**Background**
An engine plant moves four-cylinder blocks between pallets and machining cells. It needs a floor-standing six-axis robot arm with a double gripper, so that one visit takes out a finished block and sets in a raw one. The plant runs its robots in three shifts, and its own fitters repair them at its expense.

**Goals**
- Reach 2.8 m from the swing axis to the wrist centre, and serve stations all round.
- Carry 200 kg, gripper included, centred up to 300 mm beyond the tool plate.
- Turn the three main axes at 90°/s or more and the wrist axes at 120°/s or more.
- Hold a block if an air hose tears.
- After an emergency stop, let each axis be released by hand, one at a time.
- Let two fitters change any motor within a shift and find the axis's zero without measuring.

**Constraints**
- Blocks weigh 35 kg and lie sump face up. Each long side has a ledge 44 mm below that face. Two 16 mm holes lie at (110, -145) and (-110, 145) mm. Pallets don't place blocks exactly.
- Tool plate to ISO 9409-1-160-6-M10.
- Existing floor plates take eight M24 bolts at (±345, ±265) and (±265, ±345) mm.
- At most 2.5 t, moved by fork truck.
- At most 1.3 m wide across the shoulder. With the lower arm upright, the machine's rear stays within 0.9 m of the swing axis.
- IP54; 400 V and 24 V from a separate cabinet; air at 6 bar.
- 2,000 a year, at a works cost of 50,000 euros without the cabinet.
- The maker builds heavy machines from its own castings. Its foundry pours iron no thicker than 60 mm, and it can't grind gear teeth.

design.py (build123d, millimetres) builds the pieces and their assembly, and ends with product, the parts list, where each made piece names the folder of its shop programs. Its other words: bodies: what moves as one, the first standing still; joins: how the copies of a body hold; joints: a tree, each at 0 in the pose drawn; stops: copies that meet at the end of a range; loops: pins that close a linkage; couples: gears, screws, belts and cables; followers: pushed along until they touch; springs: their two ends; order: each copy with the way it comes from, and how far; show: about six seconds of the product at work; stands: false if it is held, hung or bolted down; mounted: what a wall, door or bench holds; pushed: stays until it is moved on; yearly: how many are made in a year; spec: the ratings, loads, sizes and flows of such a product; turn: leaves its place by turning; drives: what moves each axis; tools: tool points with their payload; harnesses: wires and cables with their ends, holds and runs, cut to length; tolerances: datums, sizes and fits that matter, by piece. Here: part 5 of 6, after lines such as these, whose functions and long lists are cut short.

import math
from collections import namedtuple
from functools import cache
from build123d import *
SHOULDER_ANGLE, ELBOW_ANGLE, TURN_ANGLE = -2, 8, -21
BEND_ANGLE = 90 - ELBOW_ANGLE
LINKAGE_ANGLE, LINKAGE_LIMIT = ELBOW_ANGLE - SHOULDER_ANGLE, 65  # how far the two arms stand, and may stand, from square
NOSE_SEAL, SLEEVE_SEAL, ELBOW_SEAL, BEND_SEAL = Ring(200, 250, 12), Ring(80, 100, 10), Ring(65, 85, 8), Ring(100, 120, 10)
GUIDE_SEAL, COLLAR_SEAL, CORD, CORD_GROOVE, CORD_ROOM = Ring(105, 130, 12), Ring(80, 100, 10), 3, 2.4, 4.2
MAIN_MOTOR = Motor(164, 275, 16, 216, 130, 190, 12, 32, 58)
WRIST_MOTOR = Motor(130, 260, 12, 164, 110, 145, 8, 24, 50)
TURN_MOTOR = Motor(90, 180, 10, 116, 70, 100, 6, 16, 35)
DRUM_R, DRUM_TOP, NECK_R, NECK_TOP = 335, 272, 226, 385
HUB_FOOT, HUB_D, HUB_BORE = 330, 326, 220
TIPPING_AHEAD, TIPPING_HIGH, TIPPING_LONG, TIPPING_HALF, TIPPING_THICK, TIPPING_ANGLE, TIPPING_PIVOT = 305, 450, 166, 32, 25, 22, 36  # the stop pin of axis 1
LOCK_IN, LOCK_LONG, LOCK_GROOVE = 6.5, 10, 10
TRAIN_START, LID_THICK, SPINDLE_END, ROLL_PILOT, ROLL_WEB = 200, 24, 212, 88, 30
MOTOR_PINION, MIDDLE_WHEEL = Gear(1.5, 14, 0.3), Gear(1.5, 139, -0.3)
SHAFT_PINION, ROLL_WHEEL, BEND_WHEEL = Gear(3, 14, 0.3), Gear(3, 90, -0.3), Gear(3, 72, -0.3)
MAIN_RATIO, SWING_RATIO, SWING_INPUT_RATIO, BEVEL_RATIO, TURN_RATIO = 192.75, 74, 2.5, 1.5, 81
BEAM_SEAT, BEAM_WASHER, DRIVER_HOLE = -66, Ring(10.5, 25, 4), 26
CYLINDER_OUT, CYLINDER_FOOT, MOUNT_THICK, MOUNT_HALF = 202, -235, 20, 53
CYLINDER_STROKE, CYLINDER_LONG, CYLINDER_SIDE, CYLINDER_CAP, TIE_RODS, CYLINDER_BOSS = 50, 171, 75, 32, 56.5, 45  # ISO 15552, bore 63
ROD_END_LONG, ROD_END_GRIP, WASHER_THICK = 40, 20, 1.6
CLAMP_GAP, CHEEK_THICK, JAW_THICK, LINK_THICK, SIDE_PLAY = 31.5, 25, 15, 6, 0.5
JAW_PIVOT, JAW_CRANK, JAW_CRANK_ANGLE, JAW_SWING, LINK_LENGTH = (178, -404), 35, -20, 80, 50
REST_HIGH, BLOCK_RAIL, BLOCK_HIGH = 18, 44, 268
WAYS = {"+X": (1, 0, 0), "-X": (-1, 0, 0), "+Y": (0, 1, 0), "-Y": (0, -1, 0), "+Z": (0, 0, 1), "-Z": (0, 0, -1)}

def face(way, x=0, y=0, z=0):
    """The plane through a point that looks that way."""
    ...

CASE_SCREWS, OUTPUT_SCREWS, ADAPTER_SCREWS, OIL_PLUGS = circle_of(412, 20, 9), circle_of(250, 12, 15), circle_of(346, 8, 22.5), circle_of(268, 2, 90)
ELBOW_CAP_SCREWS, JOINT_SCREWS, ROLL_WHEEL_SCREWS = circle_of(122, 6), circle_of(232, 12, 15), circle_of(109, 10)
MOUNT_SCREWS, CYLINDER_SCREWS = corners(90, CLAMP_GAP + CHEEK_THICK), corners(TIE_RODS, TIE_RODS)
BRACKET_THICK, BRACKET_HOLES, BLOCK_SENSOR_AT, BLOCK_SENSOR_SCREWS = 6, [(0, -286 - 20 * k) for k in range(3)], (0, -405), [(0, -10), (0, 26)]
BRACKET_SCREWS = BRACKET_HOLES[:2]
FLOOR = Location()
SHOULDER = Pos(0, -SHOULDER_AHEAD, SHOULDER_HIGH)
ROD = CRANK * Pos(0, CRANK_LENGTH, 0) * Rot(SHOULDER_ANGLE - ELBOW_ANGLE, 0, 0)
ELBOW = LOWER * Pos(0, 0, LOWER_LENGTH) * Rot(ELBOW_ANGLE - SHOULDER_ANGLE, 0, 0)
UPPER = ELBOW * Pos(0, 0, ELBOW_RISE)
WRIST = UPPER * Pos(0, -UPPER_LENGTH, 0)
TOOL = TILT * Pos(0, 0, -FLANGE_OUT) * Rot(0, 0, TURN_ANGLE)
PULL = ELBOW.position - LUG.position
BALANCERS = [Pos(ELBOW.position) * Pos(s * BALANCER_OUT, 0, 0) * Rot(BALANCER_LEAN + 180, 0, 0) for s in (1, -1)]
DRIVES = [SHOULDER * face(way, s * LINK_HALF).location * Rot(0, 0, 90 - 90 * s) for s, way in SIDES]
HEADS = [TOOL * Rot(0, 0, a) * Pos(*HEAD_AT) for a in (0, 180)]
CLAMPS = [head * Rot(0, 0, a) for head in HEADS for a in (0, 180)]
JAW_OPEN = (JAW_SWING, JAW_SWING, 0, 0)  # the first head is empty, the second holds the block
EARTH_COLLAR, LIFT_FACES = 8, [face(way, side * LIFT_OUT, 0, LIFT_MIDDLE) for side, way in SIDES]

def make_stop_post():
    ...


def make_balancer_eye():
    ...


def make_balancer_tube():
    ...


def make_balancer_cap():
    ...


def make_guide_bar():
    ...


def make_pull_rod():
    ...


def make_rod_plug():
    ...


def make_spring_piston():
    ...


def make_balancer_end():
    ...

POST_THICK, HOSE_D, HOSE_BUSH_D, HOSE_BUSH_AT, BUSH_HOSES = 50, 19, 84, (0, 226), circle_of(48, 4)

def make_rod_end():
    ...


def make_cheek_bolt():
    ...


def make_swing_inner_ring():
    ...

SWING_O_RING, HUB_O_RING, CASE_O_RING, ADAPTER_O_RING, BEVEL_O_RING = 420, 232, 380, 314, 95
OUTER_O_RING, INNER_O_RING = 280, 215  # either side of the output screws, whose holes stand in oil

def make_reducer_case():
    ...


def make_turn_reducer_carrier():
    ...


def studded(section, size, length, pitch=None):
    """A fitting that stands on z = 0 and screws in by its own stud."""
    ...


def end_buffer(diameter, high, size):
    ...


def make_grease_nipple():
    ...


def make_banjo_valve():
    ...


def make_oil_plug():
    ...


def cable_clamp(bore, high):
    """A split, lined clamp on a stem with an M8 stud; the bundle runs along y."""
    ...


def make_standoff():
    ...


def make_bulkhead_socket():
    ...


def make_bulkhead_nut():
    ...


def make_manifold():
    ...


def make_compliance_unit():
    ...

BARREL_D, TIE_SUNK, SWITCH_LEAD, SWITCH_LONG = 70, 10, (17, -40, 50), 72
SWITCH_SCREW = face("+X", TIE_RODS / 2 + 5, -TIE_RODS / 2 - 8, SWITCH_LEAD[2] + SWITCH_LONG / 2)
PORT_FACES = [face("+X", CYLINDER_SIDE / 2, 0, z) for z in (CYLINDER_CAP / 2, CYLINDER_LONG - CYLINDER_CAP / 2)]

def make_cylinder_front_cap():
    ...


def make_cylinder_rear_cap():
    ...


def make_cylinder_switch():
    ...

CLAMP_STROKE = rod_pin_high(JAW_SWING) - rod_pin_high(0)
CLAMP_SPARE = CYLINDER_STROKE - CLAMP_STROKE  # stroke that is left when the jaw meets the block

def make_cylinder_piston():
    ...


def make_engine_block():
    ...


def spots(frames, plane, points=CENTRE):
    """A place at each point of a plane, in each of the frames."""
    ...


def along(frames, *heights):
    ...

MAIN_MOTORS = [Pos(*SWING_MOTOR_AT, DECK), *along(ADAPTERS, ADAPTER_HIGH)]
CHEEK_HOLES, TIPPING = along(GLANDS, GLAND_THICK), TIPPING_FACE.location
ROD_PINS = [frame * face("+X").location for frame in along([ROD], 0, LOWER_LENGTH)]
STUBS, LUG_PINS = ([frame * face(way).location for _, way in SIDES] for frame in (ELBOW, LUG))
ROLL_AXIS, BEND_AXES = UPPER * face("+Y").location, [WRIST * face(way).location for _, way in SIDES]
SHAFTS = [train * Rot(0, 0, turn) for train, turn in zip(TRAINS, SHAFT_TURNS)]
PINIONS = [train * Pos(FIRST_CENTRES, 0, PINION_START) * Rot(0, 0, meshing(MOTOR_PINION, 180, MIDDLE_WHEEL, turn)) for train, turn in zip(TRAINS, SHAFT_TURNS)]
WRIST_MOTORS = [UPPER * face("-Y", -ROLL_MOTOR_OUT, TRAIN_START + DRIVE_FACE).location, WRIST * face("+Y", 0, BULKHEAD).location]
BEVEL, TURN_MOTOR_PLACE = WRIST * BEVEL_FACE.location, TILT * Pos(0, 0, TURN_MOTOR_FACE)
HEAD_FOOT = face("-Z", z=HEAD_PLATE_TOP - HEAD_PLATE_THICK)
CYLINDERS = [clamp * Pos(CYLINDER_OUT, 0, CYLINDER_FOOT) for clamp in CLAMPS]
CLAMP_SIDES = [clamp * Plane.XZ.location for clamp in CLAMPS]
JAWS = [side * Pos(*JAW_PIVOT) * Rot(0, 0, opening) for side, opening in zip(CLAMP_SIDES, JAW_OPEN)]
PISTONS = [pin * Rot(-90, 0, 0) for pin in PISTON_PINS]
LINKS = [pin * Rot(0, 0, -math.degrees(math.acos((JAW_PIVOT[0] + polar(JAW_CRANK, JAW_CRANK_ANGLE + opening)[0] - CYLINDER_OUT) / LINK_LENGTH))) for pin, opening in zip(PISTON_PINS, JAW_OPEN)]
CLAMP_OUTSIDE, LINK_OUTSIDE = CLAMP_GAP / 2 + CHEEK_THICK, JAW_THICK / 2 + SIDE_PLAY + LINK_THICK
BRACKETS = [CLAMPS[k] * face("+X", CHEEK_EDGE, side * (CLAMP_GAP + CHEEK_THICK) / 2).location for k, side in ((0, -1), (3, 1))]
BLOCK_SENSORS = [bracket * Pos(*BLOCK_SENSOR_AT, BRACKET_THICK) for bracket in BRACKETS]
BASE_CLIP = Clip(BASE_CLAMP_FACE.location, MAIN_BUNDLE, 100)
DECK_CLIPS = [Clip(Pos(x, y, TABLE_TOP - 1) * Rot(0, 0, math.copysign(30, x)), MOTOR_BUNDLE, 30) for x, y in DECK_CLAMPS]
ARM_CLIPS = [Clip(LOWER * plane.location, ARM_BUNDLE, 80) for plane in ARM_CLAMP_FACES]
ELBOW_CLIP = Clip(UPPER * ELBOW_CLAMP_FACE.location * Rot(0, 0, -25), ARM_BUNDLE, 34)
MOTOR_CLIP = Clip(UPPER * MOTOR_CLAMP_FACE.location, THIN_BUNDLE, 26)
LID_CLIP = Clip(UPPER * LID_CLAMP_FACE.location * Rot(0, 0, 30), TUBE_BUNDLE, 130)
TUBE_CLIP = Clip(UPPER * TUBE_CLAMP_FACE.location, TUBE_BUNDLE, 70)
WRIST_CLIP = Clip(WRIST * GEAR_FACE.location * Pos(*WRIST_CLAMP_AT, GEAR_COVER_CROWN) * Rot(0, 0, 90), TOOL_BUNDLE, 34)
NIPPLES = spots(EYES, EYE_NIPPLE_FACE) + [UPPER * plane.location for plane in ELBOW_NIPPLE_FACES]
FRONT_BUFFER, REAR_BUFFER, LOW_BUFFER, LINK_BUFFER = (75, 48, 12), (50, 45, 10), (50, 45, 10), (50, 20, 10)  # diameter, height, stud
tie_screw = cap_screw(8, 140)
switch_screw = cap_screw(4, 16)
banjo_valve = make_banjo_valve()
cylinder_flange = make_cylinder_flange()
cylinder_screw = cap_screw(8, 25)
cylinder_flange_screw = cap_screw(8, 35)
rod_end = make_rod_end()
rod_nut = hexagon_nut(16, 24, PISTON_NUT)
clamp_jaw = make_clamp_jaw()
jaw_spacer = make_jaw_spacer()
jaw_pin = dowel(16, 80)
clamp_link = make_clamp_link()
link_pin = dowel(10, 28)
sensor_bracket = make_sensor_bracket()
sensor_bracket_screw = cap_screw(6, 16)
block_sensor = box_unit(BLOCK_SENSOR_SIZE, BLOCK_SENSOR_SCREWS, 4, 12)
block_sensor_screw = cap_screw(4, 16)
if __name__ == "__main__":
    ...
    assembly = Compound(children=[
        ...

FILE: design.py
        *[at * tie_screw for at in spots(CYLINDERS, face("+Z", z=CYLINDER_LONG - TIE_SUNK), CYLINDER_SCREWS)],  # Tie screw
        *[at * switch_screw for at in spots(CYLINDERS, SWITCH_SCREW)],  # Switch screw
        *[at * banjo_valve for at in spots(CYLINDERS, PORT_FACES[0])],  # Flow valve
        *[at * banjo_valve for at in spots(CYLINDERS, PORT_FACES[1])],  # Check valve
        *[at * cylinder_flange for at in along(CYLINDERS, -MOUNT_THICK)],  # Cylinder flange
        *[at * cylinder_screw for at in spots(CYLINDERS, face("-Z", z=9 - MOUNT_THICK), CYLINDER_SCREWS)],  # Cylinder screw
        *[at * cylinder_flange_screw for at in spots(CYLINDERS, Plane.XY, MOUNT_SCREWS)],  # Cylinder flange screw
        *[at * rod_end for at in spots(PISTONS, face("+X", -CHEEK_THICK / 2))],  # Rod end
        *[at * rod_nut for at in along(PISTONS, ROD_END_LONG)],  # Rod nut
        *[at * clamp_jaw for at in along(JAWS, -JAW_THICK / 2)],  # Clamp jaw
        *[at * jaw_spacer for at in along(JAWS, (JAW_THICK + SIDE_PLAY) / 2, -CLAMP_GAP / 2)],  # Jaw spacer
        *[at * jaw_pin for at in along(JAWS, -40)],  # Jaw pin
        *[at * clamp_link for at in along(LINKS, LINK_OUTSIDE - LINK_THICK, -LINK_OUTSIDE)],  # Clamp link
        *[at * link_pin for at in spots(LINKS, face("+Z", z=-LINK_OUTSIDE), [(0, 0), (LINK_LENGTH, 0)])],  # Link pin
        *[at * sensor_bracket for at in BRACKETS],  # Sensor bracket
        *[at * sensor_bracket_screw for at in spots(BRACKETS, face("+Z", z=BRACKET_THICK), BRACKET_SCREWS)],  # Sensor bracket screw
        *[at * block_sensor for at in BLOCK_SENSORS],  # Block sensor
        *[at * block_sensor_screw for at in spots(BLOCK_SENSORS, face("+Z", z=12), BLOCK_SENSOR_SCREWS)],  # Block sensor screw
        HEADS[1] * Pos(0, 0, HEAD_FOOT.origin.Z - REST_HIGH) * make_engine_block(),  # Engine block-1
    ])


# ================================================================ the product
ORANGE, WHITE, YELLOW, GREY, BLACK = "#e2481f paint", "#e9e7ee paint", "#e59a22 paint", "#b4b4b0 paint", "black paint"
STEEL, BLACK_STEEL, ZINC, RUBBER = "steel", "blackened steel", "zinc steel", "black rubber"
IRON, CAST_ALUMINIUM, ALUMINIUM, BRONZE = "ductile iron", "aluminium A356", "aluminium 6061-T6", "phosphor bronze"
SHEET, PLATE, CARBON_STEEL, SHAFT_STEEL, GEAR_STEEL = "steel DC01", "structural steel S355", "steel C45", "alloy steel 42CrMo4", "case-hardening steel 16MnCr5"
GUIDE_STEEL = "hardened shaft steel"
WEIGHT_METAL = "cast steel"  # the foundry pours iron no thicker than 60
MAIN_MOTOR_NAME = "AC servo motor 400 V 5.3 kW, 28 N m at 1800 rpm, 72 N m peak, 3300 rpm at most, with resolver, PTC and 24 V holding brake 60 N m"
WRIST_MOTOR_NAME = "AC servo motor 400 V 2.5 kW, 20 N m at 1200 rpm, 55 N m peak, 2000 rpm at most, with resolver, PTC and 24 V holding brake 32 N m"
TURN_MOTOR_NAME = "AC servo motor 400 V 1.5 kW, 7 N m at 2000 rpm, 20 N m peak, 3000 rpm at most, with resolver, PTC and 24 V holding brake 10 N m"
MAIN_REDUCER = "cycloidal reducer with main bearings, RV 500 size, 192.75:1, 4900 N m"
SWING_REDUCER = "hollow cycloidal reducer with centre gear, RV 500C size, 185:1, 4900 N m"
TURN_REDUCER = "cycloidal reducer with main bearings, RV 60 size, 81:1, 600 N m"
SWING_BEARING_NAME = "sealed cross roller bearing RU445, 350 x 540 x 45"
BEVEL_GEARBOX = "spiral bevel gearbox cartridge, 1.5:1, 90 N m"
SWIVEL = "rotary feed-through for air with slip ring, ISO 9409-1-160"
CYLINDER = "double-acting air cylinder ISO 15552, bore 63, stroke 50, 6 bar, with two-point position switch 24 V"


def made(folder, material, finish):
    return {"folder": folder, "material": material, "finish": finish}


def bought(what, grams, finish, material="steel", **more):
    return {"bought": what, "grams": grams, "finish": finish, "material": material, **more}


def screw(size, length, finish=BLACK_STEEL):
    """Class 12.9; the thread lock also seals the holes that run through into a gear chamber."""
    return {"bought": f"ISO4762 M{size}x{length} with thread lock", "finish": finish}


def diamond_piece(diameter, length, grams):
    return bought(f"diamond locating pin {diameter} x {length}, hardened and ground, shank s6", grams, STEEL)


def cord_ring(bore):
    return {"bought": f"ORING {bore}x{CORD}"}


def seal_name(size):
    return f"radial shaft seal {size.bore} x {size.outside} x {size.width}"


def buffer_piece(size, grams):
    return bought("solid polyurethane buffer 92 Shore A, {} x {} with M{} stud".format(*size), grams, RUBBER, "TPU", threads=threads_of(end_buffer(*size)))


def clamp_name(clip):
    return f"lined cable clamp {clip.bore} on a {clip.high} mm stem with M8 stud"


def threads_of(piece):
    found = []
    for f in piece.features:
        if f["kind"] == "thread":
            found.append({"male": f["male"], "d": f["d"], "pitch": f["pitch"], "from": [0, 0, f["start"]], "to": [0, 0, f["end"]]})
        elif f["kind"] == "holes" and f["tap"]:
            found += [{"male": False, "d": f["d"], "pitch": f["tap"], "from": point(f["plane"].location, *at), "to": point(f["plane"].location, *at, -f["depth"])} for at in f["points"]]
    return found


def point(frame, x=0, y=0, z=0):
    return [round(v, 3) for v in (frame * Pos(x, y, z)).position]


def toward(frame, way="+Z"):
    return [round(v, 6) for v in ((frame * Pos(WAYS.get(way, way))).position - frame.position).normalized()]


COUNTS = {
    "Bottom screw": 12, "Button boot": 6, "Connector plate screw": 6, "Standoff": 8, "Board screw": 8, "Power socket screw": 4, "Signal socket": 2,
    "Bulkhead nut": 4, "Battery screw": 2, "Inner ring screw": 24, "Outer ring screw": 24, "Swing case screw": 16, "Swing hub screw": 12,
    "Frame cover screw": 4, "Swing cover screw": 6, "Harness bracket screw": 2, "Cheek grommet": 2, "Deck cable clamp": 2, "Shoulder buffer": 2,
    "Main motor case": 3, "Main motor stator": 3, "Main motor brake": 3, "Main motor resolver": 3, "Main motor rotor": 3, "Main motor O-ring": 3,
    "Main motor screw": 12, "Reducer case": 2, "Reducer carrier": 2, "Reducer input gear": 2, "Case O-ring": 2, "Adapter O-ring": 2,
    "Reducer case screw": 40, "Reducer output screw": 24, "Motor adapter": 2, "Adapter screw": 16, "Oil plug": 10, "Arm cable clamp": 2,
    "Counterweight screw": 4, "Rod bearing inner ring": 2, "Rod bearing outer ring": 2, "Rod pin": 2, "Thrust ring": 2, "Pin cap": 2, "Rod pin screw": 2, "Stub shaft": 2,
    "Elbow bearing inner ring": 2, "Elbow bearing outer ring": 2, "Elbow shim": 2, "Elbow cap": 2, "Elbow seal": 2, "Elbow cap screw": 12,
    "Balancer pin": 2, "Eye bearing inner ring": 4, "Eye bearing outer ring": 4, "End washer": 4, "End washer screw": 4, "Balancer eye": 4,
    "Balancer tube": 2, "Balancer cap": 2, "Guide bar": 2, "Guide ring": 2, "Balancer end": 2, "Rod bush": 2, "Pull rod": 2, "Rod plug": 2,
    "Spring piston": 2, "Outer spring": 2, "Inner spring": 2, "Gear lid screw": 10, "Cover dowel": 5, "Roll wheel screw": 10, "Pinion shaft": 2,
    "Middle wheel": 2, "Wheel key": 2, "Pinion bearing inner ring": 4, "Pinion bearing outer ring": 4, "Motor pinion": 2, "Wrist motor case": 2,
    "Wrist motor stator": 2, "Wrist motor brake": 2, "Wrist motor resolver": 2, "Wrist motor rotor": 2, "Wrist motor O-ring": 2, "Wrist motor screw": 8,
    "Box plate screw": 2, "Box screw": 6, "Tube joint screw": 24, "Tray screw": 5, "Post screw": 6, "Bevel gearbox screw": 4, "Gear cover screw": 8,
    "Cable cover screw": 6, "Bend bearing inner ring": 2, "Bend bearing outer ring": 2, "Bend seal": 2, "Bend wheel screw": 10, "Trunnion screw": 6,
    "Turn motor screw": 4, "Motor cap screw": 4, "Turn case screw": 12, "Flange screw": 8, "Beam screw": 6, "Valve screw": 4, "Compliance unit": 2,
    "Compliance unit screw": 8, "Head plate": 2, "Head plate screw": 8, "Locating pin": 4, "Rest pad": 4, "Clamp cheek": 8, "Cheek bolt": 8,
    "Cheek nut": 8, "Cylinder barrel": 4, "Cylinder front cap": 4, "Cylinder rear cap": 4, "Cylinder piston": 4, "Cylinder switch": 4,
    "Tie screw": 16, "Switch screw": 4, "Clamp jaw": 4,
    "Jaw spacer": 8, "Jaw pin": 4, "Clamp link": 8, "Link pin": 8, "Sensor bracket": 2, "Sensor bracket screw": 4, "Block sensor": 2, "Block sensor screw": 4,
    "Guard screw": 2, "Warning plate screw": 4, "Gland plate": 2, "Gland screw": 4, "Collar seal": 2, "Grease nipple": 6,
    "Guide bush": 2, "Lock screw": 4, "Jack screw": 4, "Pinion tip bearing": 2, "Joint dowel": 2, "Wrist grommet": 2, "Tool dowel": 10,
    "Cheek washer": 8, "Flow valve": 4, "Check valve": 4, "Cylinder flange": 4, "Cylinder screw": 16, "Cylinder flange screw": 16, "Rod end": 4, "Rod nut": 4,
    "Outer output O-ring": 2, "Inner output O-ring": 2, "Beam washer": 6, "Hole plug": 6,
}


def copies(*names):
    """Copies by name: "Pin" is all of them, "Pin-2" one, "Pin-3..6" a run."""
    found = []
    for name in names:
        piece, _, numbers = name.rpartition("-")
        if numbers[0].isdigit():
            first, _, last = numbers.partition("..")
            found += [f"{piece}-{k}" for k in range(int(first), int(last or first) + 1)]
        else:
            found += [f"{name}-{k + 1}" for k in range(COUNTS.get(name, 1))]
    return found


def share(name, k, each):
    """The k-th set of so many copies."""
    return f"{name}-{each * (k - 1) + 1}..{each * k}"


def joined(kind, *pairs):
    return [[a, b, kind] for first, second in pairs for a, b in zip(copies(first), copies(second) * len(copies(first)))]


def hinge(name, on, moves, frame, way="+Z", limits=None, **more):
    return {"name": name, "type": "hinge", "on": on, "moves": moves, "at": point(frame), "axis": toward(frame, way), **({"range": limits} if limits else {}), **more}


def slide(name, on, moves, frame, limits):
    return {**hinge(name, on, moves, frame, limits=limits), "type": "slide"}


def geared(follows, drive, ratio, follower, driver, **more):
    return {"follows": follows, "drive": drive, "ratio": ratio, "between": [follower, driver], **more}


def put(names, frame=None, way="+Z", travel=60):
    names = [names] if isinstance(names, str) else names
    return {"put": names if names[0][0] == "@" else copies(*names), **({"from": toward(frame, way), "travel": travel} if frame is not None else {})}


def led(names, *moves):
    """A piece whose way in has several straight moves (frame, way, length), from its place outward."""
    return {**put(names), "path": [[round(v * length, 3) for v in toward(frame, way)] for frame, way, length in moves]}


def group(name, *steps):
    return {"group": name, "steps": list(steps)}


def bearing(name, k=1):
    return [f"{name} bearing inner ring-{k}", f"{name} bearing outer ring-{k}"]

def motor(name, k=1):
    return [f"{name} motor {part}-{k}" for part in ("case", "stator", "brake", "resolver", "rotor")]


def drive(joint, name, k, rated, peak, speed):
    return {"joint": joint, "by": [f"{name} motor stator-{k}", f"{name} motor rotor-{k}"], "rated": rated, "peak": peak, "speed": speed, "brake": True}


pieces = {
    "Base": made("base", IRON, ORANGE),
    "Bottom cover": made("bottom_cover", SHEET, ORANGE),
    "Bottom screw": {"bought": "ISO7380 M5x10 with thread lock"},
    "Connector plate": made("connector_plate", PLATE, ORANGE),
    "Button boot": bought("silicone sealing boot for a push button, 13 mm hole", 1, RUBBER, "silicone"),
    "Button guard": made("button_guard", PLATE, ORANGE),
    "Guard screw": screw(5, 16),
    "Connector plate screw": screw(6, 12),
    "Measuring board": made("measuring_board", "FR4", "green plastic"),
    "Brake board": made("brake_board", "FR4", "green plastic"),
    "Standoff": bought("hexagon standoff M3 x 12, male and female", 2, "brass", "brass", threads=threads_of(make_standoff())),
    "Board screw": screw(3, 8),
    "Power socket": bought("heavy-duty bulkhead socket, 32 poles, 500 V 16 A", 260, GREY, "aluminium"),
    "Power socket screw": screw(4, 10),
    "Signal socket": bought("M23 bulkhead socket, 12 poles", 60, "nickel", "brass", threads=threads_of(make_bulkhead_socket())),
    "Air inlet": bought("bulkhead air union M20 x 1.5, for 8 mm hose", 70, "brass", "brass", threads=threads_of(make_bulkhead_socket())),
    "Drain union": bought("self-sealing bulkhead oil coupling M20 x 1.5, for 12 mm hose", 80, "brass", "brass", threads=threads_of(make_bulkhead_socket())),
    "Bulkhead nut": bought("lock nut M20 x 1.5", 8, "nickel", "brass", threads=threads_of(make_bulkhead_nut())),
    "Backup battery": bought("NiCd backup pack for the turn counters, 7.2 V, with resettable fuse 0.5 A", 300, "blue plastic", "ABS"),
    "Battery screw": {"bought": "ISO4762 M6x16 with nylon patch", "finish": BLACK_STEEL},
    "Base cable clamp": bought(clamp_name(BASE_CLIP), 110, ZINC, threads=threads_of(cable_clamp(*BASE_CLIP[1:]))),
    "Earth stud": bought("earth stud M6 with collar and serrated nut", 14, "brass", "brass", threads=threads_of(studded([(7, 0), (7, EARTH_COLLAR), (3, EARTH_COLLAR), (3, 20), (0, 20)], 6, 10))),
    "Swing bearing inner ring": bought(SWING_BEARING_NAME, 16000, STEEL, threads=threads_of(make_swing_inner_ring())),
    "Swing bearing outer ring": bought(SWING_BEARING_NAME, 19400, STEEL),
    "Inner ring screw": screw(12, 55),
    "Outer ring screw": screw(12, 50),
    "Swing reducer case": bought(SWING_REDUCER, 42000, STEEL),
    "Swing reducer carrier": bought(SWING_REDUCER, 58000, BLACK_STEEL),
    "Swing centre gear": bought(SWING_REDUCER, 12000, STEEL),
    "Centre bearing inner ring": bought("ball bearing 61822 C3, 110 x 140 x 16", 270, STEEL),
    "Centre bearing outer ring": bought("ball bearing 61822 C3, 110 x 140 x 16", 220, STEEL),
    "Swing input gear": bought(SWING_REDUCER, 1900, STEEL),
    "Swing O-ring": cord_ring(SWING_O_RING),
    "Swing shim": bought("laminated steel shim 414 x 490 x 1, with 16 holes", 405, STEEL),
    "Hub O-ring": cord_ring(HUB_O_RING),
    "Guide seal": bought(seal_name(GUIDE_SEAL), 70, RUBBER, "rubber NBR"),
    "Swing case screw": screw(12, 55),
    "Swing hub screw": screw(16, 140),
    "Frame cover": made("frame_cover", SHEET, ORANGE),
    "Frame cover screw": screw(6, 12, ORANGE),
    "Warning plate": made("warning_plate", SHEET, ORANGE),
    "Warning plate screw": screw(3, 6, ORANGE),
    "Stop pin": made("stop_pin", PLATE, ORANGE),
    "Stop sleeve": made("stop_sleeve", SHAFT_STEEL, BLACK_STEEL),
    "Stop sleeve screw": screw(20, 60),
    "Swing cover": made("swing_cover", PLATE, ORANGE),
    "Swing cover screw": screw(8, 25),
    "Guide tube": made("guide_tube", PLATE, BLACK_STEEL),
    "Swing grommet": bought("split rubber cable insert 98 x 36", 220, RUBBER, "rubber NBR"),
    "Harness bracket": made("harness_bracket", SHEET, ORANGE),
    "Harness bracket screw": screw(6, 12),
    "Bracket grommet": bought("split rubber grommet 38 x 23", 15, RUBBER, "rubber NBR"),
    "Gland plate": made("gland_plate", PLATE, ORANGE),
    "Gland screw": screw(6, 20, ORANGE),
    "Cheek grommet": bought("split rubber grommet 32 x 16.5", 18, ORANGE, "rubber NBR"),
    "Deck cable clamp": bought(clamp_name(DECK_CLIPS[0]), 60, ZINC, threads=threads_of(cable_clamp(*DECK_CLIPS[0][1:]))),
    "Stop post": made("stop_post", CARBON_STEEL, ORANGE),
    "Shoulder buffer": buffer_piece(FRONT_BUFFER, 350),
    "Rear buffer": buffer_piece(REAR_BUFFER, 150),
    "Crank buffer": buffer_piece(LOW_BUFFER, 150),
    "Main motor case": bought(MAIN_MOTOR_NAME, 7560, ORANGE),
    "Main motor stator": bought(MAIN_MOTOR_NAME, 10080, "copper"),
    "Main motor brake": bought(MAIN_MOTOR_NAME, 2800, BLACK_STEEL),
    "Main motor resolver": bought(MAIN_MOTOR_NAME, 560, "brass"),
    "Main motor rotor": bought(MAIN_MOTOR_NAME, 7000, STEEL),
    "Main motor O-ring": cord_ring(MAIN_MOTOR.pilot + 4),
    "Main motor screw": screw(12, 35, ORANGE),
    "Reducer case": bought(MAIN_REDUCER, 26000, ORANGE, threads=threads_of(make_reducer_case())),
    "Reducer carrier": bought(MAIN_REDUCER, 48000, ORANGE),
    "Reducer input gear": bought(MAIN_REDUCER, 1300, STEEL),
    "Case O-ring": cord_ring(CASE_O_RING),
    "Adapter O-ring": cord_ring(ADAPTER_O_RING),
    "Outer output O-ring": cord_ring(OUTER_O_RING),
    "Inner output O-ring": cord_ring(INNER_O_RING),
    "Reducer case screw": screw(12, 50),
    "Reducer output screw": screw(16, 130),
    "Motor adapter": made("motor_adapter", IRON, ORANGE),
    "Adapter screw": screw(10, 30, ORANGE),
    "Oil plug": bought("magnetic oil plug M16 x 1.5 with sealing ring", 30, ORANGE, threads=threads_of(make_oil_plug())),
    "Lower arm": made("lower_arm", IRON, ORANGE),
    "Linkage buffer": buffer_piece(LINK_BUFFER, 80),
    "Arm cable clamp": bought(clamp_name(ARM_CLIPS[0]), 110, ZINC, threads=threads_of(cable_clamp(*ARM_CLIPS[0][1:]))),
    "Ring bearing inner ring": bought("sealed ball bearing 61860 C3, 300 x 380 x 38", 4895, STEEL),
    "Ring bearing outer ring": bought("sealed ball bearing 61860 C3, 300 x 380 x 38", 4005, STEEL),
    "Crank": made("crank", IRON, ORANGE),
    "Counterweight": made("counterweight", WEIGHT_METAL, ORANGE),
    "Counterweight screw": screw(20, 150),
    "Counterweight dowel": {"bought": "ISO2338 16x40"},
    "Counterweight diamond pin": diamond_piece(16, 40, 49),
    "Parallel rod": made("parallel_rod", IRON, ORANGE),
    "Rod bearing inner ring": bought("sealed spherical roller bearing BS2-2210 C3, 50 x 90 x 28", 385, STEEL),
    "Rod bearing outer ring": bought("sealed spherical roller bearing BS2-2210 C3, 50 x 90 x 28", 315, STEEL),
    "Rod pin": made("rod_pin", SHAFT_STEEL, BLACK_STEEL),
    "Thrust ring": made("thrust_ring", CARBON_STEEL, BLACK_STEEL),
    "Pin cap": made("pin_cap", SHAFT_STEEL, BLACK_STEEL),
    "Rod pin screw": screw(12, 35),
    "Stub shaft": made("stub_shaft", SHAFT_STEEL, ORANGE),
    "Elbow bearing inner ring": bought("tapered roller bearing 33013, 65 x 100 x 27", 429, STEEL),
    "Elbow bearing outer ring": bought("tapered roller bearing 33013, 65 x 100 x 27", 351, STEEL),
    "Elbow shim": bought("laminated steel shim 88 x 99.5 x 1", 13, STEEL),
    "Elbow cap": made("elbow_cap", CARBON_STEEL, ORANGE),
    "Elbow seal": bought(seal_name(ELBOW_SEAL), 25, RUBBER, "rubber NBR"),
    "Collar seal": bought(seal_name(COLLAR_SEAL), 35, RUBBER, "rubber NBR"),
    "Grease nipple": bought("grease nipple DIN 71412 A M6", 3, ZINC, threads=threads_of(make_grease_nipple())),
    "Elbow cap screw": screw(8, 20),
    "Frame": made("frame", IRON, ORANGE),
    "Balancer pin": made("balancer_pin", SHAFT_STEEL, ORANGE),
    "Eye bearing inner ring": bought("sealed spherical plain bearing GE40ES-2RS, 40 x 62 x 28", 165, STEEL),
    "Eye bearing outer ring": bought("sealed spherical plain bearing GE40ES-2RS, 40 x 62 x 28", 135, STEEL),
    "End washer": made("end_washer", CARBON_STEEL, ORANGE),
    "End washer screw": screw(12, 30, ORANGE),
    "Balancer eye": made("balancer_eye", CARBON_STEEL, ORANGE),
    "Balancer tube": made("balancer_tube", PLATE, ORANGE),
    "Balancer cap": made("balancer_cap", PLATE, ORANGE),
    "Guide bar": made("guide_bar", GUIDE_STEEL, STEEL),
    "Guide ring": made("guide_ring", BRONZE, "bronze"),
    "Guide bush": made("guide_bush", BRONZE, "bronze"),
    "Lock screw": {"bought": f"ISO4026 M6x{LOCK_LONG} with thread lock", "finish": ORANGE},
    "Jack screw": {"bought": "ISO4026 M12x30 with nylon patch", "finish": BLACK_STEEL},
    "Balancer end": made("balancer_end", PLATE, ORANGE),
    "Rod bush": made("rod_bush", BRONZE, "bronze"),
    "Pull rod": made("pull_rod", PLATE, "chrome"),
    "Rod plug": made("rod_plug", CARBON_STEEL, ORANGE),
    "Spring piston": made("spring_piston", PLATE, BLACK_STEEL),
    "Outer spring": made("outer_spring", "spring steel", BLACK_STEEL),
    "Inner spring": made("inner_spring", "spring steel", BLACK_STEEL),
    "Arm housing": made("arm_housing", IRON, ORANGE),
    "Gear lid": made("gear_lid", CAST_ALUMINIUM, ORANGE),
    "Gear lid screw": screw(8, 35),
    "Cover dowel": {"bought": "ISO2338 8x20"},
    "Cover diamond pin": diamond_piece(8, 20, 6),
    "Elbow cable clamp": bought(clamp_name(ELBOW_CLIP), 110, ZINC, threads=threads_of(cable_clamp(*ELBOW_CLIP[1:]))),
    "Motor cable clamp": bought(clamp_name(MOTOR_CLIP), 45, ZINC, threads=threads_of(cable_clamp(*MOTOR_CLIP[1:]))),
    "Lid cable clamp": bought(clamp_name(LID_CLIP), 110, ZINC, threads=threads_of(cable_clamp(*LID_CLIP[1:]))),
    "Nose bearing inner ring": bought("tapered roller bearing 32936, 180 x 250 x 45", 3685, STEEL),
    "Nose bearing outer ring": bought("tapered roller bearing 32936, 180 x 250 x 45", 3015, STEEL),
    "Tail bearing inner ring": bought("tapered roller bearing 32926, 130 x 180 x 32", 1320, STEEL),
    "Tail bearing outer ring": bought("tapered roller bearing 32926, 130 x 180 x 32", 1080, STEEL),
    "Nose seal": bought(seal_name(NOSE_SEAL), 260, RUBBER, "rubber NBR"),
    "Sleeve seal": bought(seal_name(SLEEVE_SEAL), 35, RUBBER, "rubber NBR"),
    "Roll spindle": made("roll_spindle", IRON, ORANGE),
    "Roll shim": bought("laminated steel shim 130.5 x 146 x 1", 27, STEEL),
    "Roll wheel": made("roll_wheel", GEAR_STEEL, STEEL),
    "Roll O-ring": cord_ring(ROLL_PILOT),
    "Roll wheel screw": screw(10, 50),
    "Cable sleeve": made("cable_sleeve", PLATE, BLACK_STEEL),
    "Pinion shaft": made("pinion_shaft", GEAR_STEEL, STEEL),
    "Middle wheel": made("middle_wheel", GEAR_STEEL, STEEL),
    "Wheel key": bought("parallel key DIN 6885 A 10 x 8 x 22", 12, STEEL),
    "Pinion bearing inner ring": bought("cylindrical roller bearing NJ205 C3, 25 x 52 x 15", 38, STEEL),
    "Pinion bearing outer ring": bought("cylindrical roller bearing NJ205 C3, 25 x 52 x 15", 102, STEEL),
    "Pinion tip bearing": bought("needle roller bearing NK 17/16, without inner ring, 17 x 25 x 16", 24, STEEL),
    "Motor pinion": made("motor_pinion", GEAR_STEEL, STEEL),
    "Wrist motor case": bought(WRIST_MOTOR_NAME, 4320, ORANGE),
    "Wrist motor stator": bought(WRIST_MOTOR_NAME, 5760, "copper"),
    "Wrist motor brake": bought(WRIST_MOTOR_NAME, 1600, BLACK_STEEL),
    "Wrist motor resolver": bought(WRIST_MOTOR_NAME, 320, "brass"),
    "Wrist motor rotor": bought(WRIST_MOTOR_NAME, 4000, STEEL),
    "Motor key": bought("parallel key DIN 6885 A 8 x 7 x 22", 9, STEEL),
    "Wrist motor O-ring": cord_ring(WRIST_MOTOR.pilot + 4),
    "Wrist motor screw": screw(8, 25),
    "Box plate": made("box_plate", PLATE, GREY),
    "Box plate screw": screw(10, 20),
    "Junction box": bought("terminal box 300 x 150 x 120 with terminals and glands", 3200, GREY),
    "Sensor relay box": bought("terminal box 140 x 56 x 62", 600, GREY),
    "Box screw": screw(6, 12),
    "Arm tube": made("arm_tube", IRON, ORANGE),
    "Tube joint screw": screw(12, 40, ORANGE),
    "Joint dowel": diamond_piece(10, 20, 10),
    "Tube cable clamp": bought(clamp_name(TUBE_CLIP), 110, ZINC, threads=threads_of(cable_clamp(*TUBE_CLIP[1:]))),
    "Hose tray": made("hose_tray", PLATE, BLACK),
    "Tray screw": screw(10, 25),
    "Tray gasket": bought("self-adhesive closed-cell NBR foam strip 10 x 6", 5, RUBBER, "foam"),
    "Front post": made("front_post", ALUMINIUM, YELLOW),
    "Hose bush": bought(f"split rubber bush {HOSE_BUSH_D} x {POST_THICK}, for four {HOSE_D} mm hoses", 480, "#b5302c rubber", "rubber NBR"),
    "Rear post": made("rear_post", ALUMINIUM, YELLOW),
    "Manifold": bought("air and signal manifold with pressure regulator", 1300, "aluminium", "aluminium", threads=threads_of(make_manifold())),
    "Post screw": screw(8, 25),
    "Wrist housing": made("wrist_housing", IRON, ORANGE),
    "Wrist grommet": bought("split rubber grommet 11 x 5", 3, RUBBER, "rubber NBR"),
    "Bevel gearbox case": bought(BEVEL_GEARBOX, 3600, BLACK_STEEL),
    "Bevel gearbox output": bought(BEVEL_GEARBOX, 900, STEEL),
    "Bevel gearbox input": bought(BEVEL_GEARBOX, 190, STEEL),
    "Bevel O-ring": cord_ring(BEVEL_O_RING),
    "Bevel gearbox screw": screw(8, 25),
    "Wrist gear cover": made("wrist_gear_cover", CAST_ALUMINIUM, ORANGE),
    "Gear cover screw": screw(6, 40, ORANGE),
    "Wrist hose clamp": bought(clamp_name(WRIST_CLIP), 50, ZINC, threads=threads_of(cable_clamp(*WRIST_CLIP[1:]))),
    "Wrist cable cover": made("wrist_cable_cover", CAST_ALUMINIUM, ORANGE),
    "Cable cover screw": screw(6, 20, ORANGE),
    "Bend bearing inner ring": bought("tapered roller bearing 32920, 100 x 140 x 25", 632, STEEL),
    "Bend bearing outer ring": bought("tapered roller bearing 32920, 100 x 140 x 25", 518, STEEL),
    "Bend seal": bought(seal_name(BEND_SEAL), 45, RUBBER, "rubber NBR"),
    "Tilt housing": made("tilt_housing", IRON, ORANGE),
    "Bend wheel": made("bend_wheel", GEAR_STEEL, STEEL),
    "Bend wheel screw": screw(12, 90),
    "Bend shim": bought("laminated steel shim 100.5 x 116 x 1", 21, STEEL),
    "Cable trunnion": made("cable_trunnion", SHAFT_STEEL, BLACK_STEEL),
    "Trunnion screw": screw(8, 55),
    "Turn motor case": bought(TURN_MOTOR_NAME, 1620, ORANGE),
    "Turn motor stator": bought(TURN_MOTOR_NAME, 2160, "copper"),
    "Turn motor brake": bought(TURN_MOTOR_NAME, 600, BLACK_STEEL),
    "Turn motor resolver": bought(TURN_MOTOR_NAME, 120, "brass"),
    "Turn motor rotor": bought(TURN_MOTOR_NAME, 1500, STEEL),
    "Turn motor O-ring": cord_ring(TURN_MOTOR.pilot + 4),
    "Turn motor screw": screw(6, 25),
    "Motor cap": made("motor_cap", CAST_ALUMINIUM, ORANGE),
    "Motor cap screw": screw(6, 60, ORANGE),
    "Turn reducer case": bought(TURN_REDUCER, 3400, STEEL),
    "Turn reducer carrier": bought(TURN_REDUCER, 5300, BLACK_STEEL, threads=threads_of(make_turn_reducer_carrier())),
    "Turn input gear": bought(TURN_REDUCER, 200, STEEL),
    "Turn case screw": screw(8, 30),
    "Tool flange": made("tool_flange", SHAFT_STEEL, BLACK_STEEL),
    "Flange screw": screw(10, 30),
    "Tool dowel": {"bought": "ISO2338 10x20"},
    "Swivel rotor": bought(SWIVEL, 3400, WHITE, "aluminium"),
    "Swivel stator": bought(SWIVEL, 1100, WHITE, "aluminium"),
    "Stay screw": screw(8, 10),
    "Gripper beam": made("gripper_beam", CAST_ALUMINIUM, WHITE),
    "Beam washer": bought("heavy washer DIN 7349 M10, 10.5 x 25 x 4, hardened", 13, BLACK_STEEL),
    "Beam screw": screw(10, 90),
    "Hole plug": bought(f"push-in cup plug for a {DRIVER_HOLE} mm hole", 2, "white plastic", "LDPE"),
    "Valve island": bought("valve island, two double-solenoid 5/2 valves and two 3/2 valves, with sensor inputs, 24 V", 1600, BLACK, "aluminium"),
    "Sensor box": bought("pallet sensor, 24 V", 90, WHITE, "aluminium"),
    "Valve screw": screw(6, 25),
    "Compliance unit": bought("lockable compensation unit 160 with air passages", 9000, BLACK, "aluminium", threads=threads_of(make_compliance_unit())),
    "Compliance unit screw": screw(10, 35),
    "Head plate": made("head_plate", ALUMINIUM, "aluminium"),
    "Head plate screw": screw(10, 25),
    "Locating pin": made("locating_pin", SHAFT_STEEL, BLACK_STEEL),
    "Rest pad": made("rest_pad", SHAFT_STEEL, BLACK_STEEL),
    "Clamp cheek": made("clamp_cheek", PLATE, "#3a2422 paint"),
    "Cheek bolt": bought("shoulder screw ISO 7379 10 x 80, M8", 63, BLACK_STEEL, threads=threads_of(make_cheek_bolt())),
    "Cheek washer": {"bought": "ISO7089 M8"},
    "Cheek nut": {"bought": "ISO4032 M8"},
    "Cylinder barrel": bought(CYLINDER, 300, "aluminium", "aluminium"),
    "Cylinder front cap": bought(CYLINDER, 450, BLACK, "aluminium", threads=threads_of(make_cylinder_front_cap())),
    "Cylinder rear cap": bought(CYLINDER, 450, BLACK, "aluminium", threads=threads_of(make_cylinder_rear_cap())),
    "Cylinder piston": bought(CYLINDER, 650, STEEL, threads=threads_of(make_cylinder_piston())),
    "Cylinder switch": bought(CYLINDER, 70, "aluminium", "aluminium", threads=threads_of(make_cylinder_switch())),
    "Tie screw": screw(8, 140),
    "Switch screw": screw(4, 16),
    "Flow valve": bought("one-way flow control banjo G3/8, for 8 mm tube, with 4 mm branch", 70, "brass", "brass", threads=threads_of(make_banjo_valve())),
    "Check valve": bought("pilot-operated check valve, banjo G3/8, for 8 mm tube", 80, "brass", "brass", threads=threads_of(make_banjo_valve())),
    "Cylinder flange": made("cylinder_flange", PLATE, BLACK_STEEL),
    "Cylinder screw": screw(8, 25),
    "Cylinder flange screw": screw(8, 35),
    "Rod end": made("rod_end", CARBON_STEEL, BLACK_STEEL),
    "Rod nut": {"bought": "ISO4035 M16x1.5"},
    "Clamp jaw": made("clamp_jaw", SHAFT_STEEL, BLACK_STEEL),
    "Jaw spacer": made("jaw_spacer", BRONZE, "bronze"),
    "Jaw pin": {"bought": "ISO2338 16x80"},
    "Clamp link": made("clamp_link", PLATE, BLACK_STEEL),
    "Link pin": {"bought": "ISO2338 10x28"},
    "Sensor bracket": made("sensor_bracket", PLATE, WHITE),
    "Sensor bracket screw": screw(6, 16),
    "Block sensor": bought("photoelectric sensor with background suppression, set to 200 mm, 24 V, M8 plug", 110, WHITE, "PBT"),
    "Block sensor screw": screw(4, 16),
    "Engine block": bought("four-cylinder engine block", 35000, "#14171c paint", "cast iron", prop=True),
}
for name, piece in (("Balancer eye", make_balancer_eye), ("Balancer tube", make_balancer_tube), ("Balancer cap", make_balancer_cap), ("Balancer end", make_balancer_end),
                    ("Guide bar", make_guide_bar), ("Pull rod", make_pull_rod), ("Rod plug", make_rod_plug), ("Spring piston", make_spring_piston), ("Stop post", make_stop_post), ("Rod end", make_rod_end)):
    pieces[name]["threads"] = threads_of(piece())

bodies = {
    "base": copies("Base", "Bottom cover", "Bottom screw", "Connector plate", "Button boot", "Connector plate screw", "Measuring board", "Brake board", "Standoff",
        "Board screw", "Power socket", "Power socket screw", "Signal socket", "Air inlet", "Bulkhead nut", "Backup battery", "Battery screw",
        "Base cable clamp", "Earth stud", "Swing bearing inner ring", "Inner ring screw", "Swing reducer case", "Swing O-ring", "Swing case screw",
        "Swing shim", "Button guard", "Guard screw", "Drain union"),
    "frame": copies("Swing bearing outer ring", "Outer ring screw", "Swing reducer carrier", "Hub O-ring", "Guide seal", "Swing hub screw", "Frame", "Frame cover",
        "Frame cover screw", "Swing cover", "Swing cover screw", "Guide tube", "Swing grommet", "Harness bracket", "Harness bracket screw", "Bracket grommet",
        "Cheek grommet", "Deck cable clamp", "Stop post", "Shoulder buffer", "Crank buffer", "Main motor case", "Main motor stator", "Main motor brake",
        "Main motor resolver", "Main motor O-ring", "Main motor screw", "Reducer case", "Case O-ring", "Adapter O-ring", "Reducer case screw", "Motor adapter",
        "Adapter screw", "Oil plug-1..6", "Balancer pin", "Eye bearing inner ring-3..4", "End washer-3..4", "End washer screw-3..4", "Warning plate",
        "Warning plate screw", "Stop sleeve", "Stop sleeve screw", "Gland plate", "Gland screw", "Rear buffer", "Cover dowel-5", "Cover diamond pin", "Centre bearing inner ring"),
    "stop pin": copies("Stop pin"),
    "swing centre gear": copies("Swing centre gear", "Centre bearing outer ring"),
    "swing rotor": copies("Swing input gear", "Main motor rotor-1"),
    "shoulder rotor": copies("Main motor rotor-2", "Reducer input gear-1"),
    "elbow rotor": copies("Main motor rotor-3", "Reducer input gear-2"),
    "lower arm": copies("Reducer carrier-1", "Reducer output screw-1..12", "Lower arm", "Linkage buffer", "Arm cable clamp", "Ring bearing outer ring", "Stub shaft",
        "Elbow bearing inner ring", "Eye bearing inner ring-1..2", "End washer-1..2", "End washer screw-1..2", "Outer output O-ring-1", "Inner output O-ring-1"),
    "crank": copies("Reducer carrier-2", "Reducer output screw-13..24", "Ring bearing inner ring", "Crank", "Counterweight", "Counterweight screw",
        "Rod bearing inner ring-1", "Rod pin-1", "Thrust ring-1", "Pin cap-1", "Rod pin screw-1", "Counterweight dowel", "Counterweight diamond pin", "Outer output O-ring-2", "Inner output O-ring-2"),
    "arm housing": copies("Oil plug-7..8", "Rod bearing inner ring-2", "Rod pin-2", "Thrust ring-2", "Pin cap-2", "Rod pin screw-2", "Elbow bearing outer ring", "Elbow shim", "Elbow cap",
        "Elbow seal", "Elbow cap screw", "Arm housing", "Gear lid", "Gear lid screw", "Cover dowel-1..2", "Elbow cable clamp", "Motor cable clamp",
        "Lid cable clamp", "Nose bearing outer ring", "Tail bearing outer ring", "Nose seal", "Sleeve seal", "Pinion bearing outer ring-1..2",
        "Wrist motor case-1", "Wrist motor stator-1", "Wrist motor brake-1", "Wrist motor resolver-1", "Wrist motor O-ring-1", "Wrist motor screw-1..4",
        "Box plate", "Box plate screw", "Junction box", "Sensor relay box", "Box screw", "Collar seal", "Grease nipple-5..6", "Pinion tip bearing-1"),
    "tube": copies("Oil plug-9..10", "Cover dowel-3..4", "Nose bearing inner ring", "Tail bearing inner ring", "Roll spindle", "Roll shim", "Roll wheel", "Roll wheel screw",
        "Cable sleeve", "Pinion bearing outer ring-3..4", "Wrist motor case-2", "Wrist motor stator-2", "Wrist motor brake-2", "Wrist motor resolver-2",
        "Wrist motor O-ring-2", "Wrist motor screw-5..8", "Arm tube", "Tube joint screw", "Tube cable clamp", "Hose tray", "Tray screw", "Front post", "Hose bush",
        "Rear post", "Manifold", "Post screw", "Wrist housing", "Wrist grommet", "Bevel gearbox case", "Bevel gearbox screw", "Wrist gear cover",
        "Gear cover screw", "Wrist hose clamp", "Wrist cable cover", "Cable cover screw", "Bend bearing outer ring", "Bend seal", "Pinion tip bearing-2",
        "Roll O-ring", "Bevel O-ring", "Joint dowel", "Tray gasket"),
    "rod": copies("Parallel rod", "Rod bearing outer ring"),
    "right balancer": copies("Eye bearing outer ring-1", "Balancer eye-1", "Balancer tube-1", "Balancer cap-1", "Guide bar-1", "Guide ring-1", "Balancer end-1", "Rod bush-1",
        "Outer spring-1", "Inner spring-1", "Grease nipple-1", "Lock screw-1..2", "Jack screw-1..2"),
    "left balancer": copies("Eye bearing outer ring-2", "Balancer eye-2", "Balancer tube-2", "Balancer cap-2", "Guide bar-2", "Guide ring-2", "Balancer end-2", "Rod bush-2",
        "Outer spring-2", "Inner spring-2", "Grease nipple-2", "Lock screw-3..4", "Jack screw-3..4"),
    "right pull rod": copies("Eye bearing outer ring-3", "Balancer eye-3", "Pull rod-1", "Rod plug-1", "Spring piston-1", "Guide bush-1", "Grease nipple-3"),
    "left pull rod": copies("Eye bearing outer ring-4", "Balancer eye-4", "Pull rod-2", "Rod plug-2", "Spring piston-2", "Guide bush-2", "Grease nipple-4"),
    "roll shaft": copies("Pinion shaft-1", "Middle wheel-1", "Wheel key-1", "Pinion bearing inner ring-1..2"),
    "bend shaft": copies("Pinion shaft-2", "Middle wheel-2", "Wheel key-2", "Pinion bearing inner ring-3..4"),
    "roll rotor": copies("Motor pinion-1", "Wrist motor rotor-1"),
    "bevel shaft": copies("Motor pinion-2", "Bevel gearbox output"),
    "bend rotor": copies("Wrist motor rotor-2", "Motor key", "Bevel gearbox input"),
    "tilt": copies("Bend bearing inner ring", "Tilt housing", "Bend wheel", "Bend wheel screw", "Bend shim", "Cable trunnion", "Trunnion screw", "Turn motor case",
        "Turn motor stator", "Turn motor brake", "Turn motor resolver", "Turn motor O-ring", "Turn motor screw", "Motor cap", "Motor cap screw",
        "Turn reducer case", "Turn case screw", "Swivel stator", "Stay screw"),
    "turn rotor": copies("Turn motor rotor", "Turn input gear"),
    "flange": copies("Turn reducer carrier", "Tool flange", "Flange screw", "Tool dowel", "Swivel rotor", "Gripper beam", "Beam washer", "Beam screw", "Hole plug", "Valve island", "Sensor box",
        "Valve screw", "Compliance unit", "Compliance unit screw", "Head plate", "Head plate screw", "Locating pin", "Rest pad", "Clamp cheek", "Cheek bolt",
        "Cheek nut", "Cylinder barrel", "Cylinder front cap", "Cylinder rear cap", "Cylinder switch", "Tie screw", "Switch screw", "Jaw spacer", "Jaw pin", "Sensor bracket",
        "Sensor bracket screw", "Block sensor", "Block sensor screw", "Cheek washer", "Flow valve", "Check valve", "Cylinder flange", "Cylinder screw",
        "Cylinder flange screw", "Engine block"),
    "piston 1": copies("Cylinder piston-1", "Rod end-1", "Rod nut-1"),
    "piston 2": copies("Cylinder piston-2", "Rod end-2", "Rod nut-2"),
    "piston 3": copies("Cylinder piston-3", "Rod end-3", "Rod nut-3"),
    "piston 4": copies("Cylinder piston-4", "Rod end-4", "Rod nut-4"),
    "jaw 1": copies("Clamp jaw-1"),
    "jaw 2": copies("Clamp jaw-2"),
    "jaw 3": copies("Clamp jaw-3"),
    "jaw 4": copies("Clamp jaw-4"),
    "link 1": copies("Clamp link-1..2", "Link pin-1..2"),
    "link 2": copies("Clamp link-3..4", "Link pin-3..4"),
    "link 3": copies("Clamp link-5..6", "Link pin-5..6"),
    "link 4": copies("Clamp link-7..8", "Link pin-7..8"),
}

BALANCER_SIDES = ((1, "right"), (2, "left"))
CLAMP_NUMBERS = (1, 2, 3, 4)
BALANCER_STROKE = 330

# Shaft seals and round dowels are sold a little over size, and are drawn at their nominal one
joins = joined(
    "press",
    ("Swing input gear", "Main motor rotor-1"), ("Reducer input gear", "Main motor rotor-2..3"), ("Turn input gear", "Turn motor rotor"),
    ("Motor pinion-1", "Wrist motor rotor-1"), ("Motor pinion-2", "Bevel gearbox output"),
    ("Guide tube", "Swing cover"), ("Swing grommet", "Guide tube"), ("Cheek grommet", "Gland plate"), ("Bracket grommet", "Harness bracket"), ("Wrist grommet", "Wrist housing"),
    ("Centre bearing outer ring", "Swing centre gear"), ("Ring bearing inner ring", "Crank"), ("Ring bearing outer ring", "Lower arm"),
    ("Rod bearing outer ring", "Parallel rod"), ("Rod bearing inner ring", "Rod pin"), ("Rod pin-1", "Crank"), ("Rod pin-2", "Arm housing"),
    ("Stub shaft", "Lower arm"), ("Elbow bearing inner ring", "Stub shaft"), ("Elbow bearing outer ring", "Arm housing"), ("Elbow seal", "Elbow cap"),
    ("Balancer pin", "Frame"), ("Eye bearing outer ring", "Balancer eye"), ("Guide seal", "Swing reducer carrier"), ("Button boot", "Connector plate"),
    ("Guide ring", "Guide bar"), ("Rod bush", "Balancer end"), ("Guide bush", "Pull rod"), ("Collar seal", "Arm housing"), ("Counterweight dowel", "Crank"), ("Counterweight diamond pin", "Crank"),
    ("Nose bearing inner ring", "Roll spindle"), ("Nose bearing outer ring", "Arm housing"), ("Tail bearing inner ring", "Roll spindle"), ("Tail bearing outer ring", "Arm housing"),
    ("Nose seal", "Arm housing"), ("Sleeve seal", "Gear lid"), ("Cable sleeve", "Roll wheel"), ("Cover dowel-1..2", "Arm housing"), ("Cover dowel-3..4", "Wrist housing"),
    ("Middle wheel", "Pinion shaft"), ("Pinion bearing inner ring-1..2", "Pinion shaft-1"), ("Pinion bearing inner ring-3..4", "Pinion shaft-2"),
    ("Cover dowel-5", "Frame"), ("Cover diamond pin", "Frame"), ("Joint dowel-1", "Roll spindle"), ("Joint dowel-2", "Wrist housing"),
    *[(f"Pinion bearing outer ring-{k}", housing) for k, housing in enumerate(("Arm housing", "Gear lid", "Wrist housing", "Wrist gear cover"), 1)],
    ("Pinion tip bearing-1", "Gear lid"), ("Pinion tip bearing-2", "Wrist gear cover"), ("Hole plug", "Gripper beam"), ("Hose bush", "Front post"),
    ("Bend bearing outer ring", "Wrist housing"), ("Bend bearing inner ring-1", "Cable trunnion"), ("Bend bearing inner ring-2", "Bend wheel"), ("Bend seal", "Wrist housing"),
    ("Tool dowel-1", "Tool flange"), ("Tool dowel-2..6", "Gripper beam"), ("Tool dowel-7..8", "Head plate-1"), ("Tool dowel-9..10", "Head plate-2"),
    *[(share(name, k, 2), f"Head plate-{k}") for name in ("Locating pin", "Rest pad") for k in (1, 2)],
    *[(share("Clamp cheek", k, 2), f"Jaw pin-{k}") for k in CLAMP_NUMBERS],
    *[(share("Clamp link", k, 2), pin) for k in CLAMP_NUMBERS for pin in copies(share("Link pin", k, 2))],
) + joined("glue", ("Tray gasket", "Arm tube")) + joined("clamp", *[(f"Cylinder switch-{k}", f"Tie screw-{4 * k}") for k in CLAMP_NUMBERS])

joints = [
    hinge("swing", "base", "frame", Pos(0, 0, NECK_TOP), limits=[-180, 180]),  # the controller's limit, 2 degrees short of the stop
    hinge("stop pin", "frame", "stop pin", TIPPING, limits=[-TIPPING_ANGLE, TIPPING_ANGLE]),
    # The controller also keeps shoulder and elbow within 65 degrees of each other, just short of the linkage buffer: that is the elbow pivot's range.
    hinge("shoulder", "frame", "lower arm", SHOULDER, "+X", [-70 - SHOULDER_ANGLE, 85 - SHOULDER_ANGLE]),
    hinge("elbow", "frame", "crank", SHOULDER, "+X", [-28 - ELBOW_ANGLE, 110 - ELBOW_ANGLE], after={"shoulder": 41 - SHOULDER_ANGLE}),
    hinge("elbow pivot", "lower arm", "arm housing", ELBOW, "+X", [-LINKAGE_LIMIT - LINKAGE_ANGLE, LINKAGE_LIMIT - LINKAGE_ANGLE]),
    hinge("rod pivot", "crank", "rod", ROD, "+X"),
    hinge("roll", "arm housing", "tube", ROLL_AXIS, limits=[-300, 300]),
    hinge("bend", "tube", "tilt", WRIST, "+X", [-120 - BEND_ANGLE, 120 - BEND_ANGLE]),
    hinge("turn", "tilt", "flange", TOOL, limits=[-300 - TURN_ANGLE, 300 - TURN_ANGLE]),
    hinge("swing centre gear", "frame", "swing centre gear", Pos(0, 0, HUB_FOOT)),
    *[hinge(f"{axis} rotor", "frame", f"{axis} rotor", at) for axis, at in zip(("swing", "shoulder", "elbow"), MAIN_MOTORS)],
    hinge("roll shaft", "arm housing", "roll shaft", SHAFTS[0]),
    hinge("roll rotor", "arm housing", "roll rotor", PINIONS[0]),
    hinge("bend shaft", "tube", "bend shaft", SHAFTS[1], "-Z"),
    hinge("bevel shaft", "tube", "bevel shaft", PINIONS[1], "-Z"),
    hinge("bend rotor", "tube", "bend rotor", WRIST_MOTORS[1]),
    hinge("turn rotor", "tilt", "turn rotor", TURN_MOTOR_PLACE),
    *[hinge(f"{side} balancer", "lower arm", f"{side} balancer", BALANCERS[k - 1], "+X") for k, side in BALANCER_SIDES],
    *[slide(f"{side} pull rod", f"{side} balancer", f"{side} pull rod", BALANCERS[k - 1], [-8, BALANCER_STROKE]) for k, side in BALANCER_SIDES],
    *[slide(f"clamp {k}", "flange", f"piston {k}", CYLINDERS[k - 1], [-CLAMP_STROKE - CLAMP_SPARE, 0] if JAW_OPEN[k - 1] else [0, CLAMP_STROKE]) for k in CLAMP_NUMBERS],
    *[hinge(f"link {k}", f"piston {k}", f"link {k}", LINKS[k - 1]) for k in CLAMP_NUMBERS],
    *[hinge(f"jaw {k}", "flange", f"jaw {k}", JAWS[k - 1]) for k in CLAMP_NUMBERS],
]

loops = [
    {"between": ["rod", "arm housing"], "at": point(ROD_PINS[1]), "axis": [1, 0, 0]},
    *[{"between": [f"{side} pull rod", "frame"], "at": point(BALANCERS[k - 1], z=PULL.length), "axis": [1, 0, 0]} for k, side in BALANCER_SIDES],
    *[{"between": [f"link {k}", f"jaw {k}"], "at": point(LINKS[k - 1], LINK_LENGTH), "axis": toward(LINKS[k - 1])} for k in CLAMP_NUMBERS],
]

FIRST_RATIO = -MIDDLE_WHEEL.teeth / MOTOR_PINION.teeth
couples = [
    geared("swing centre gear", "swing", SWING_RATIO, "Swing centre gear-1", "Swing reducer carrier-1", unit=True),
    geared("swing rotor", "swing centre gear", -SWING_INPUT_RATIO, "Swing input gear-1", "Swing centre gear-1", unit=True),
    geared("shoulder rotor", "shoulder", MAIN_RATIO, "Reducer input gear-1", "Reducer carrier-1", unit=True),
    geared("elbow rotor", "elbow", -MAIN_RATIO, "Reducer input gear-2", "Reducer carrier-2", unit=True),
    geared("roll shaft", "roll", -ROLL_WHEEL.teeth / SHAFT_PINION.teeth, "Pinion shaft-1", "Roll wheel-1"),
    geared("roll rotor", "roll shaft", FIRST_RATIO, "Motor pinion-1", "Middle wheel-1"),
    geared("bend shaft", "bend", -BEND_WHEEL.teeth / SHAFT_PINION.teeth, "Pinion shaft-2", "Bend wheel-1"),
    geared("bevel shaft", "bend shaft", FIRST_RATIO, "Motor pinion-2", "Middle wheel-2"),
    geared("bend rotor", "bevel shaft", BEVEL_RATIO, "Bevel gearbox input-1", "Bevel gearbox output-1", unit=True),
    geared("turn rotor", "turn", TURN_RATIO, "Turn input gear-1", "Turn reducer carrier-1", unit=True),
]


def shoulder_drive_steps(k):
    at = DRIVES[k - 1]
    return [
        group(f"reducer {k}", put([f"Reducer case-{k}", f"Reducer carrier-{k}"]), put([f"{name} O-ring-{k}" for name in ("Case", "Outer output", "Inner output")], at, "-Z", 120), put(f"Adapter O-ring-{k}", at)),
        put(f"@reducer {k}", at, travel=200), put(share("Reducer case screw", k, len(CASE_SCREWS)), at, travel=80), put(share("Reducer output screw", k, len(OUTPUT_SCREWS)), at, travel=170),
        put(f"Motor adapter-{k}", at), put([share("Adapter screw", k, len(ADAPTER_SCREWS)), share("Oil plug", k, 2)], at),
        group(f"shoulder motor {k}", put(motor("Main", k + 1)), put(f"Main motor O-ring-{k + 1}", at, "-Z", 80), put(f"Reducer input gear-{k}", at, "-Z")),
        put(f"@shoulder motor {k}", at, travel=140), put(share("Main motor screw", k + 1, 4), at, travel=320),
    ]


def tube_joint_steps(k, way):
    """The screws come in beside the tube, half of them from below and half from above."""
    return [led(share("Tube joint screw", 2 * k - half, len(JOINT_SCREWS) // 2), (UPPER, way, 45), (UPPER * face(way).location, side, 200)) for half, side in ((1, "+Y"), (0, "-Y"))]


def train_steps(k):
    """Both inner rings are pressed onto the shaft on the bench; it then slides into the rollers without force."""
    at = SHAFTS[k - 1]
    return [
        group(f"gear shaft {k}", put(f"Pinion shaft-{k}"), put(f"Wheel key-{k}", at, "+X"), put(f"Middle wheel-{k}", at),
              put(f"Pinion bearing inner ring-{2 * k}", at), put(f"Pinion bearing inner ring-{2 * k - 1}", at, "-Z")),
        put(f"@gear shaft {k}", at, travel=130),
    ]


def balancer_steps(k):
    """A jack on the rod plug's stud draws the springs together, so that the cap goes on without load."""
    at, out = BALANCERS[k - 1], STUBS[k - 1]
    return [
        group(f"balancer end {k}", put(f"Balancer end-{k}"), put(f"Rod bush-{k}", at, "-Z")),
        group(f"guide bar {k}", put(f"Guide bar-{k}"), put(f"Guide ring-{k}", at)),
        group(f"pull rod {k}", put(f"Pull rod-{k}"), put([f"Guide bush-{k}", f"Spring piston-{k}"], at, "-Z"), put(f"@guide bar {k}", at, travel=650), put(f"Rod plug-{k}", at)),
        group(f"balancer {k}", put(f"Balancer tube-{k}"), put(f"@balancer end {k}", at), put([f"Outer spring-{k}", f"Inner spring-{k}"], at, "-Z", 600), put(f"@pull rod {k}", at, "-Z", 650),
              put(f"Balancer cap-{k}", at, "-Z", 80), put([f"Balancer eye-{k}", share("Jack screw", k, 2)], at, "-Z"), put(share("Lock screw", k, 2), at, "+Y"), put(f"Balancer eye-{k + 2}", at),
              *[step for eye in (k, k + 2) for step in (put(bearing("Eye", eye), out), put(f"Grease nipple-{eye}", NIPPLES[eye - 1]))]),
        put(f"@balancer {k}", out, travel=200), put([f"End washer-{k}", f"End washer-{k + 2}"], out), put([f"End washer screw-{k}", f"End washer screw-{k + 2}"], out),
    ]

def clamp_steps(k):
    side, at = CLAMP_SIDES[k - 1], CLAMPS[k - 1]
    return [
        group(f"cylinder {k}", put([f"Cylinder {part}-{k}" for part in ("barrel", "front cap", "rear cap", "piston", "switch")]),
              put(share("Tie screw", k, 4), at, travel=160), put(f"Switch screw-{k}", at, "+X"), put([f"Flow valve-{k}", f"Check valve-{k}"], at, "+X"),
              put(f"Cylinder flange-{k}", at, "-Z", 130), put([share("Cylinder screw", k, 4), f"Rod nut-{k}"], at, "-Z"), put(f"Rod end-{k}", at, "-Z")),
        group(f"linkage {k}", put(f"Clamp link-{2 * k}"), put(share("Link pin", k, 2), side), put(f"Clamp jaw-{k}", side), put(f"@cylinder {k}", side), put(f"Clamp link-{2 * k - 1}", side)),
        group(f"clamp {k}", put(f"Clamp cheek-{2 * k}"), put(f"Jaw pin-{k}", side), put(f"Jaw spacer-{2 * k}", side), put(f"@linkage {k}", side, travel=100), put(f"Jaw spacer-{2 * k - 1}", side),
              put(f"Clamp cheek-{2 * k - 1}", side), put(share("Cylinder flange screw", k, 4), at, travel=220)),
    ]


def head_steps(k):
    at, clamps = HEADS[k - 1], (2 * k - 1, 2 * k)
    return [
        *[step for c in clamps for step in clamp_steps(c)],
        group(f"head {k}", put(f"Head plate-{k}"), put([share("Locating pin", k, 2), share("Rest pad", k, 2)], at, "-Z"), put(share("Tool dowel", k + 3, 2), at)),
        put(f"Compliance unit-{k}", at, "-Z", 120), put(share("Compliance unit screw", k, 4), at, "-Z", 200), put(f"@head {k}", at, "-Z"), put(share("Head plate screw", k, 4), at, "-Z"),
        *[put("Engine block", at, "-Z")] * (k == 2),
        *[step for c in clamps for step in (put(f"@clamp {c}", CLAMPS[c - 1], "+X", 120), put(share("Cheek bolt", c, 2), CLAMP_SIDES[c - 1], travel=110),
                                            *[put(share(name, c, 2), CLAMP_SIDES[c - 1], "-Z", 30) for name in ("Cheek washer", "Cheek nut")])],
        put(f"Sensor bracket-{k}", BRACKETS[k - 1]), put([share("Sensor bracket screw", k, 2), f"Block sensor-{k}"], BRACKETS[k - 1]), put(share("Block sensor screw", k, 2), BRACKETS[k - 1]),
    ]


order = [
    group("swing reducer", put(["Swing reducer case", "Swing reducer carrier"]), put(["Swing O-ring", "Hub O-ring"], FLOOR, travel=120), put("Swing shim", FLOOR, travel=120), put("Guide seal", FLOOR, "-Z")),
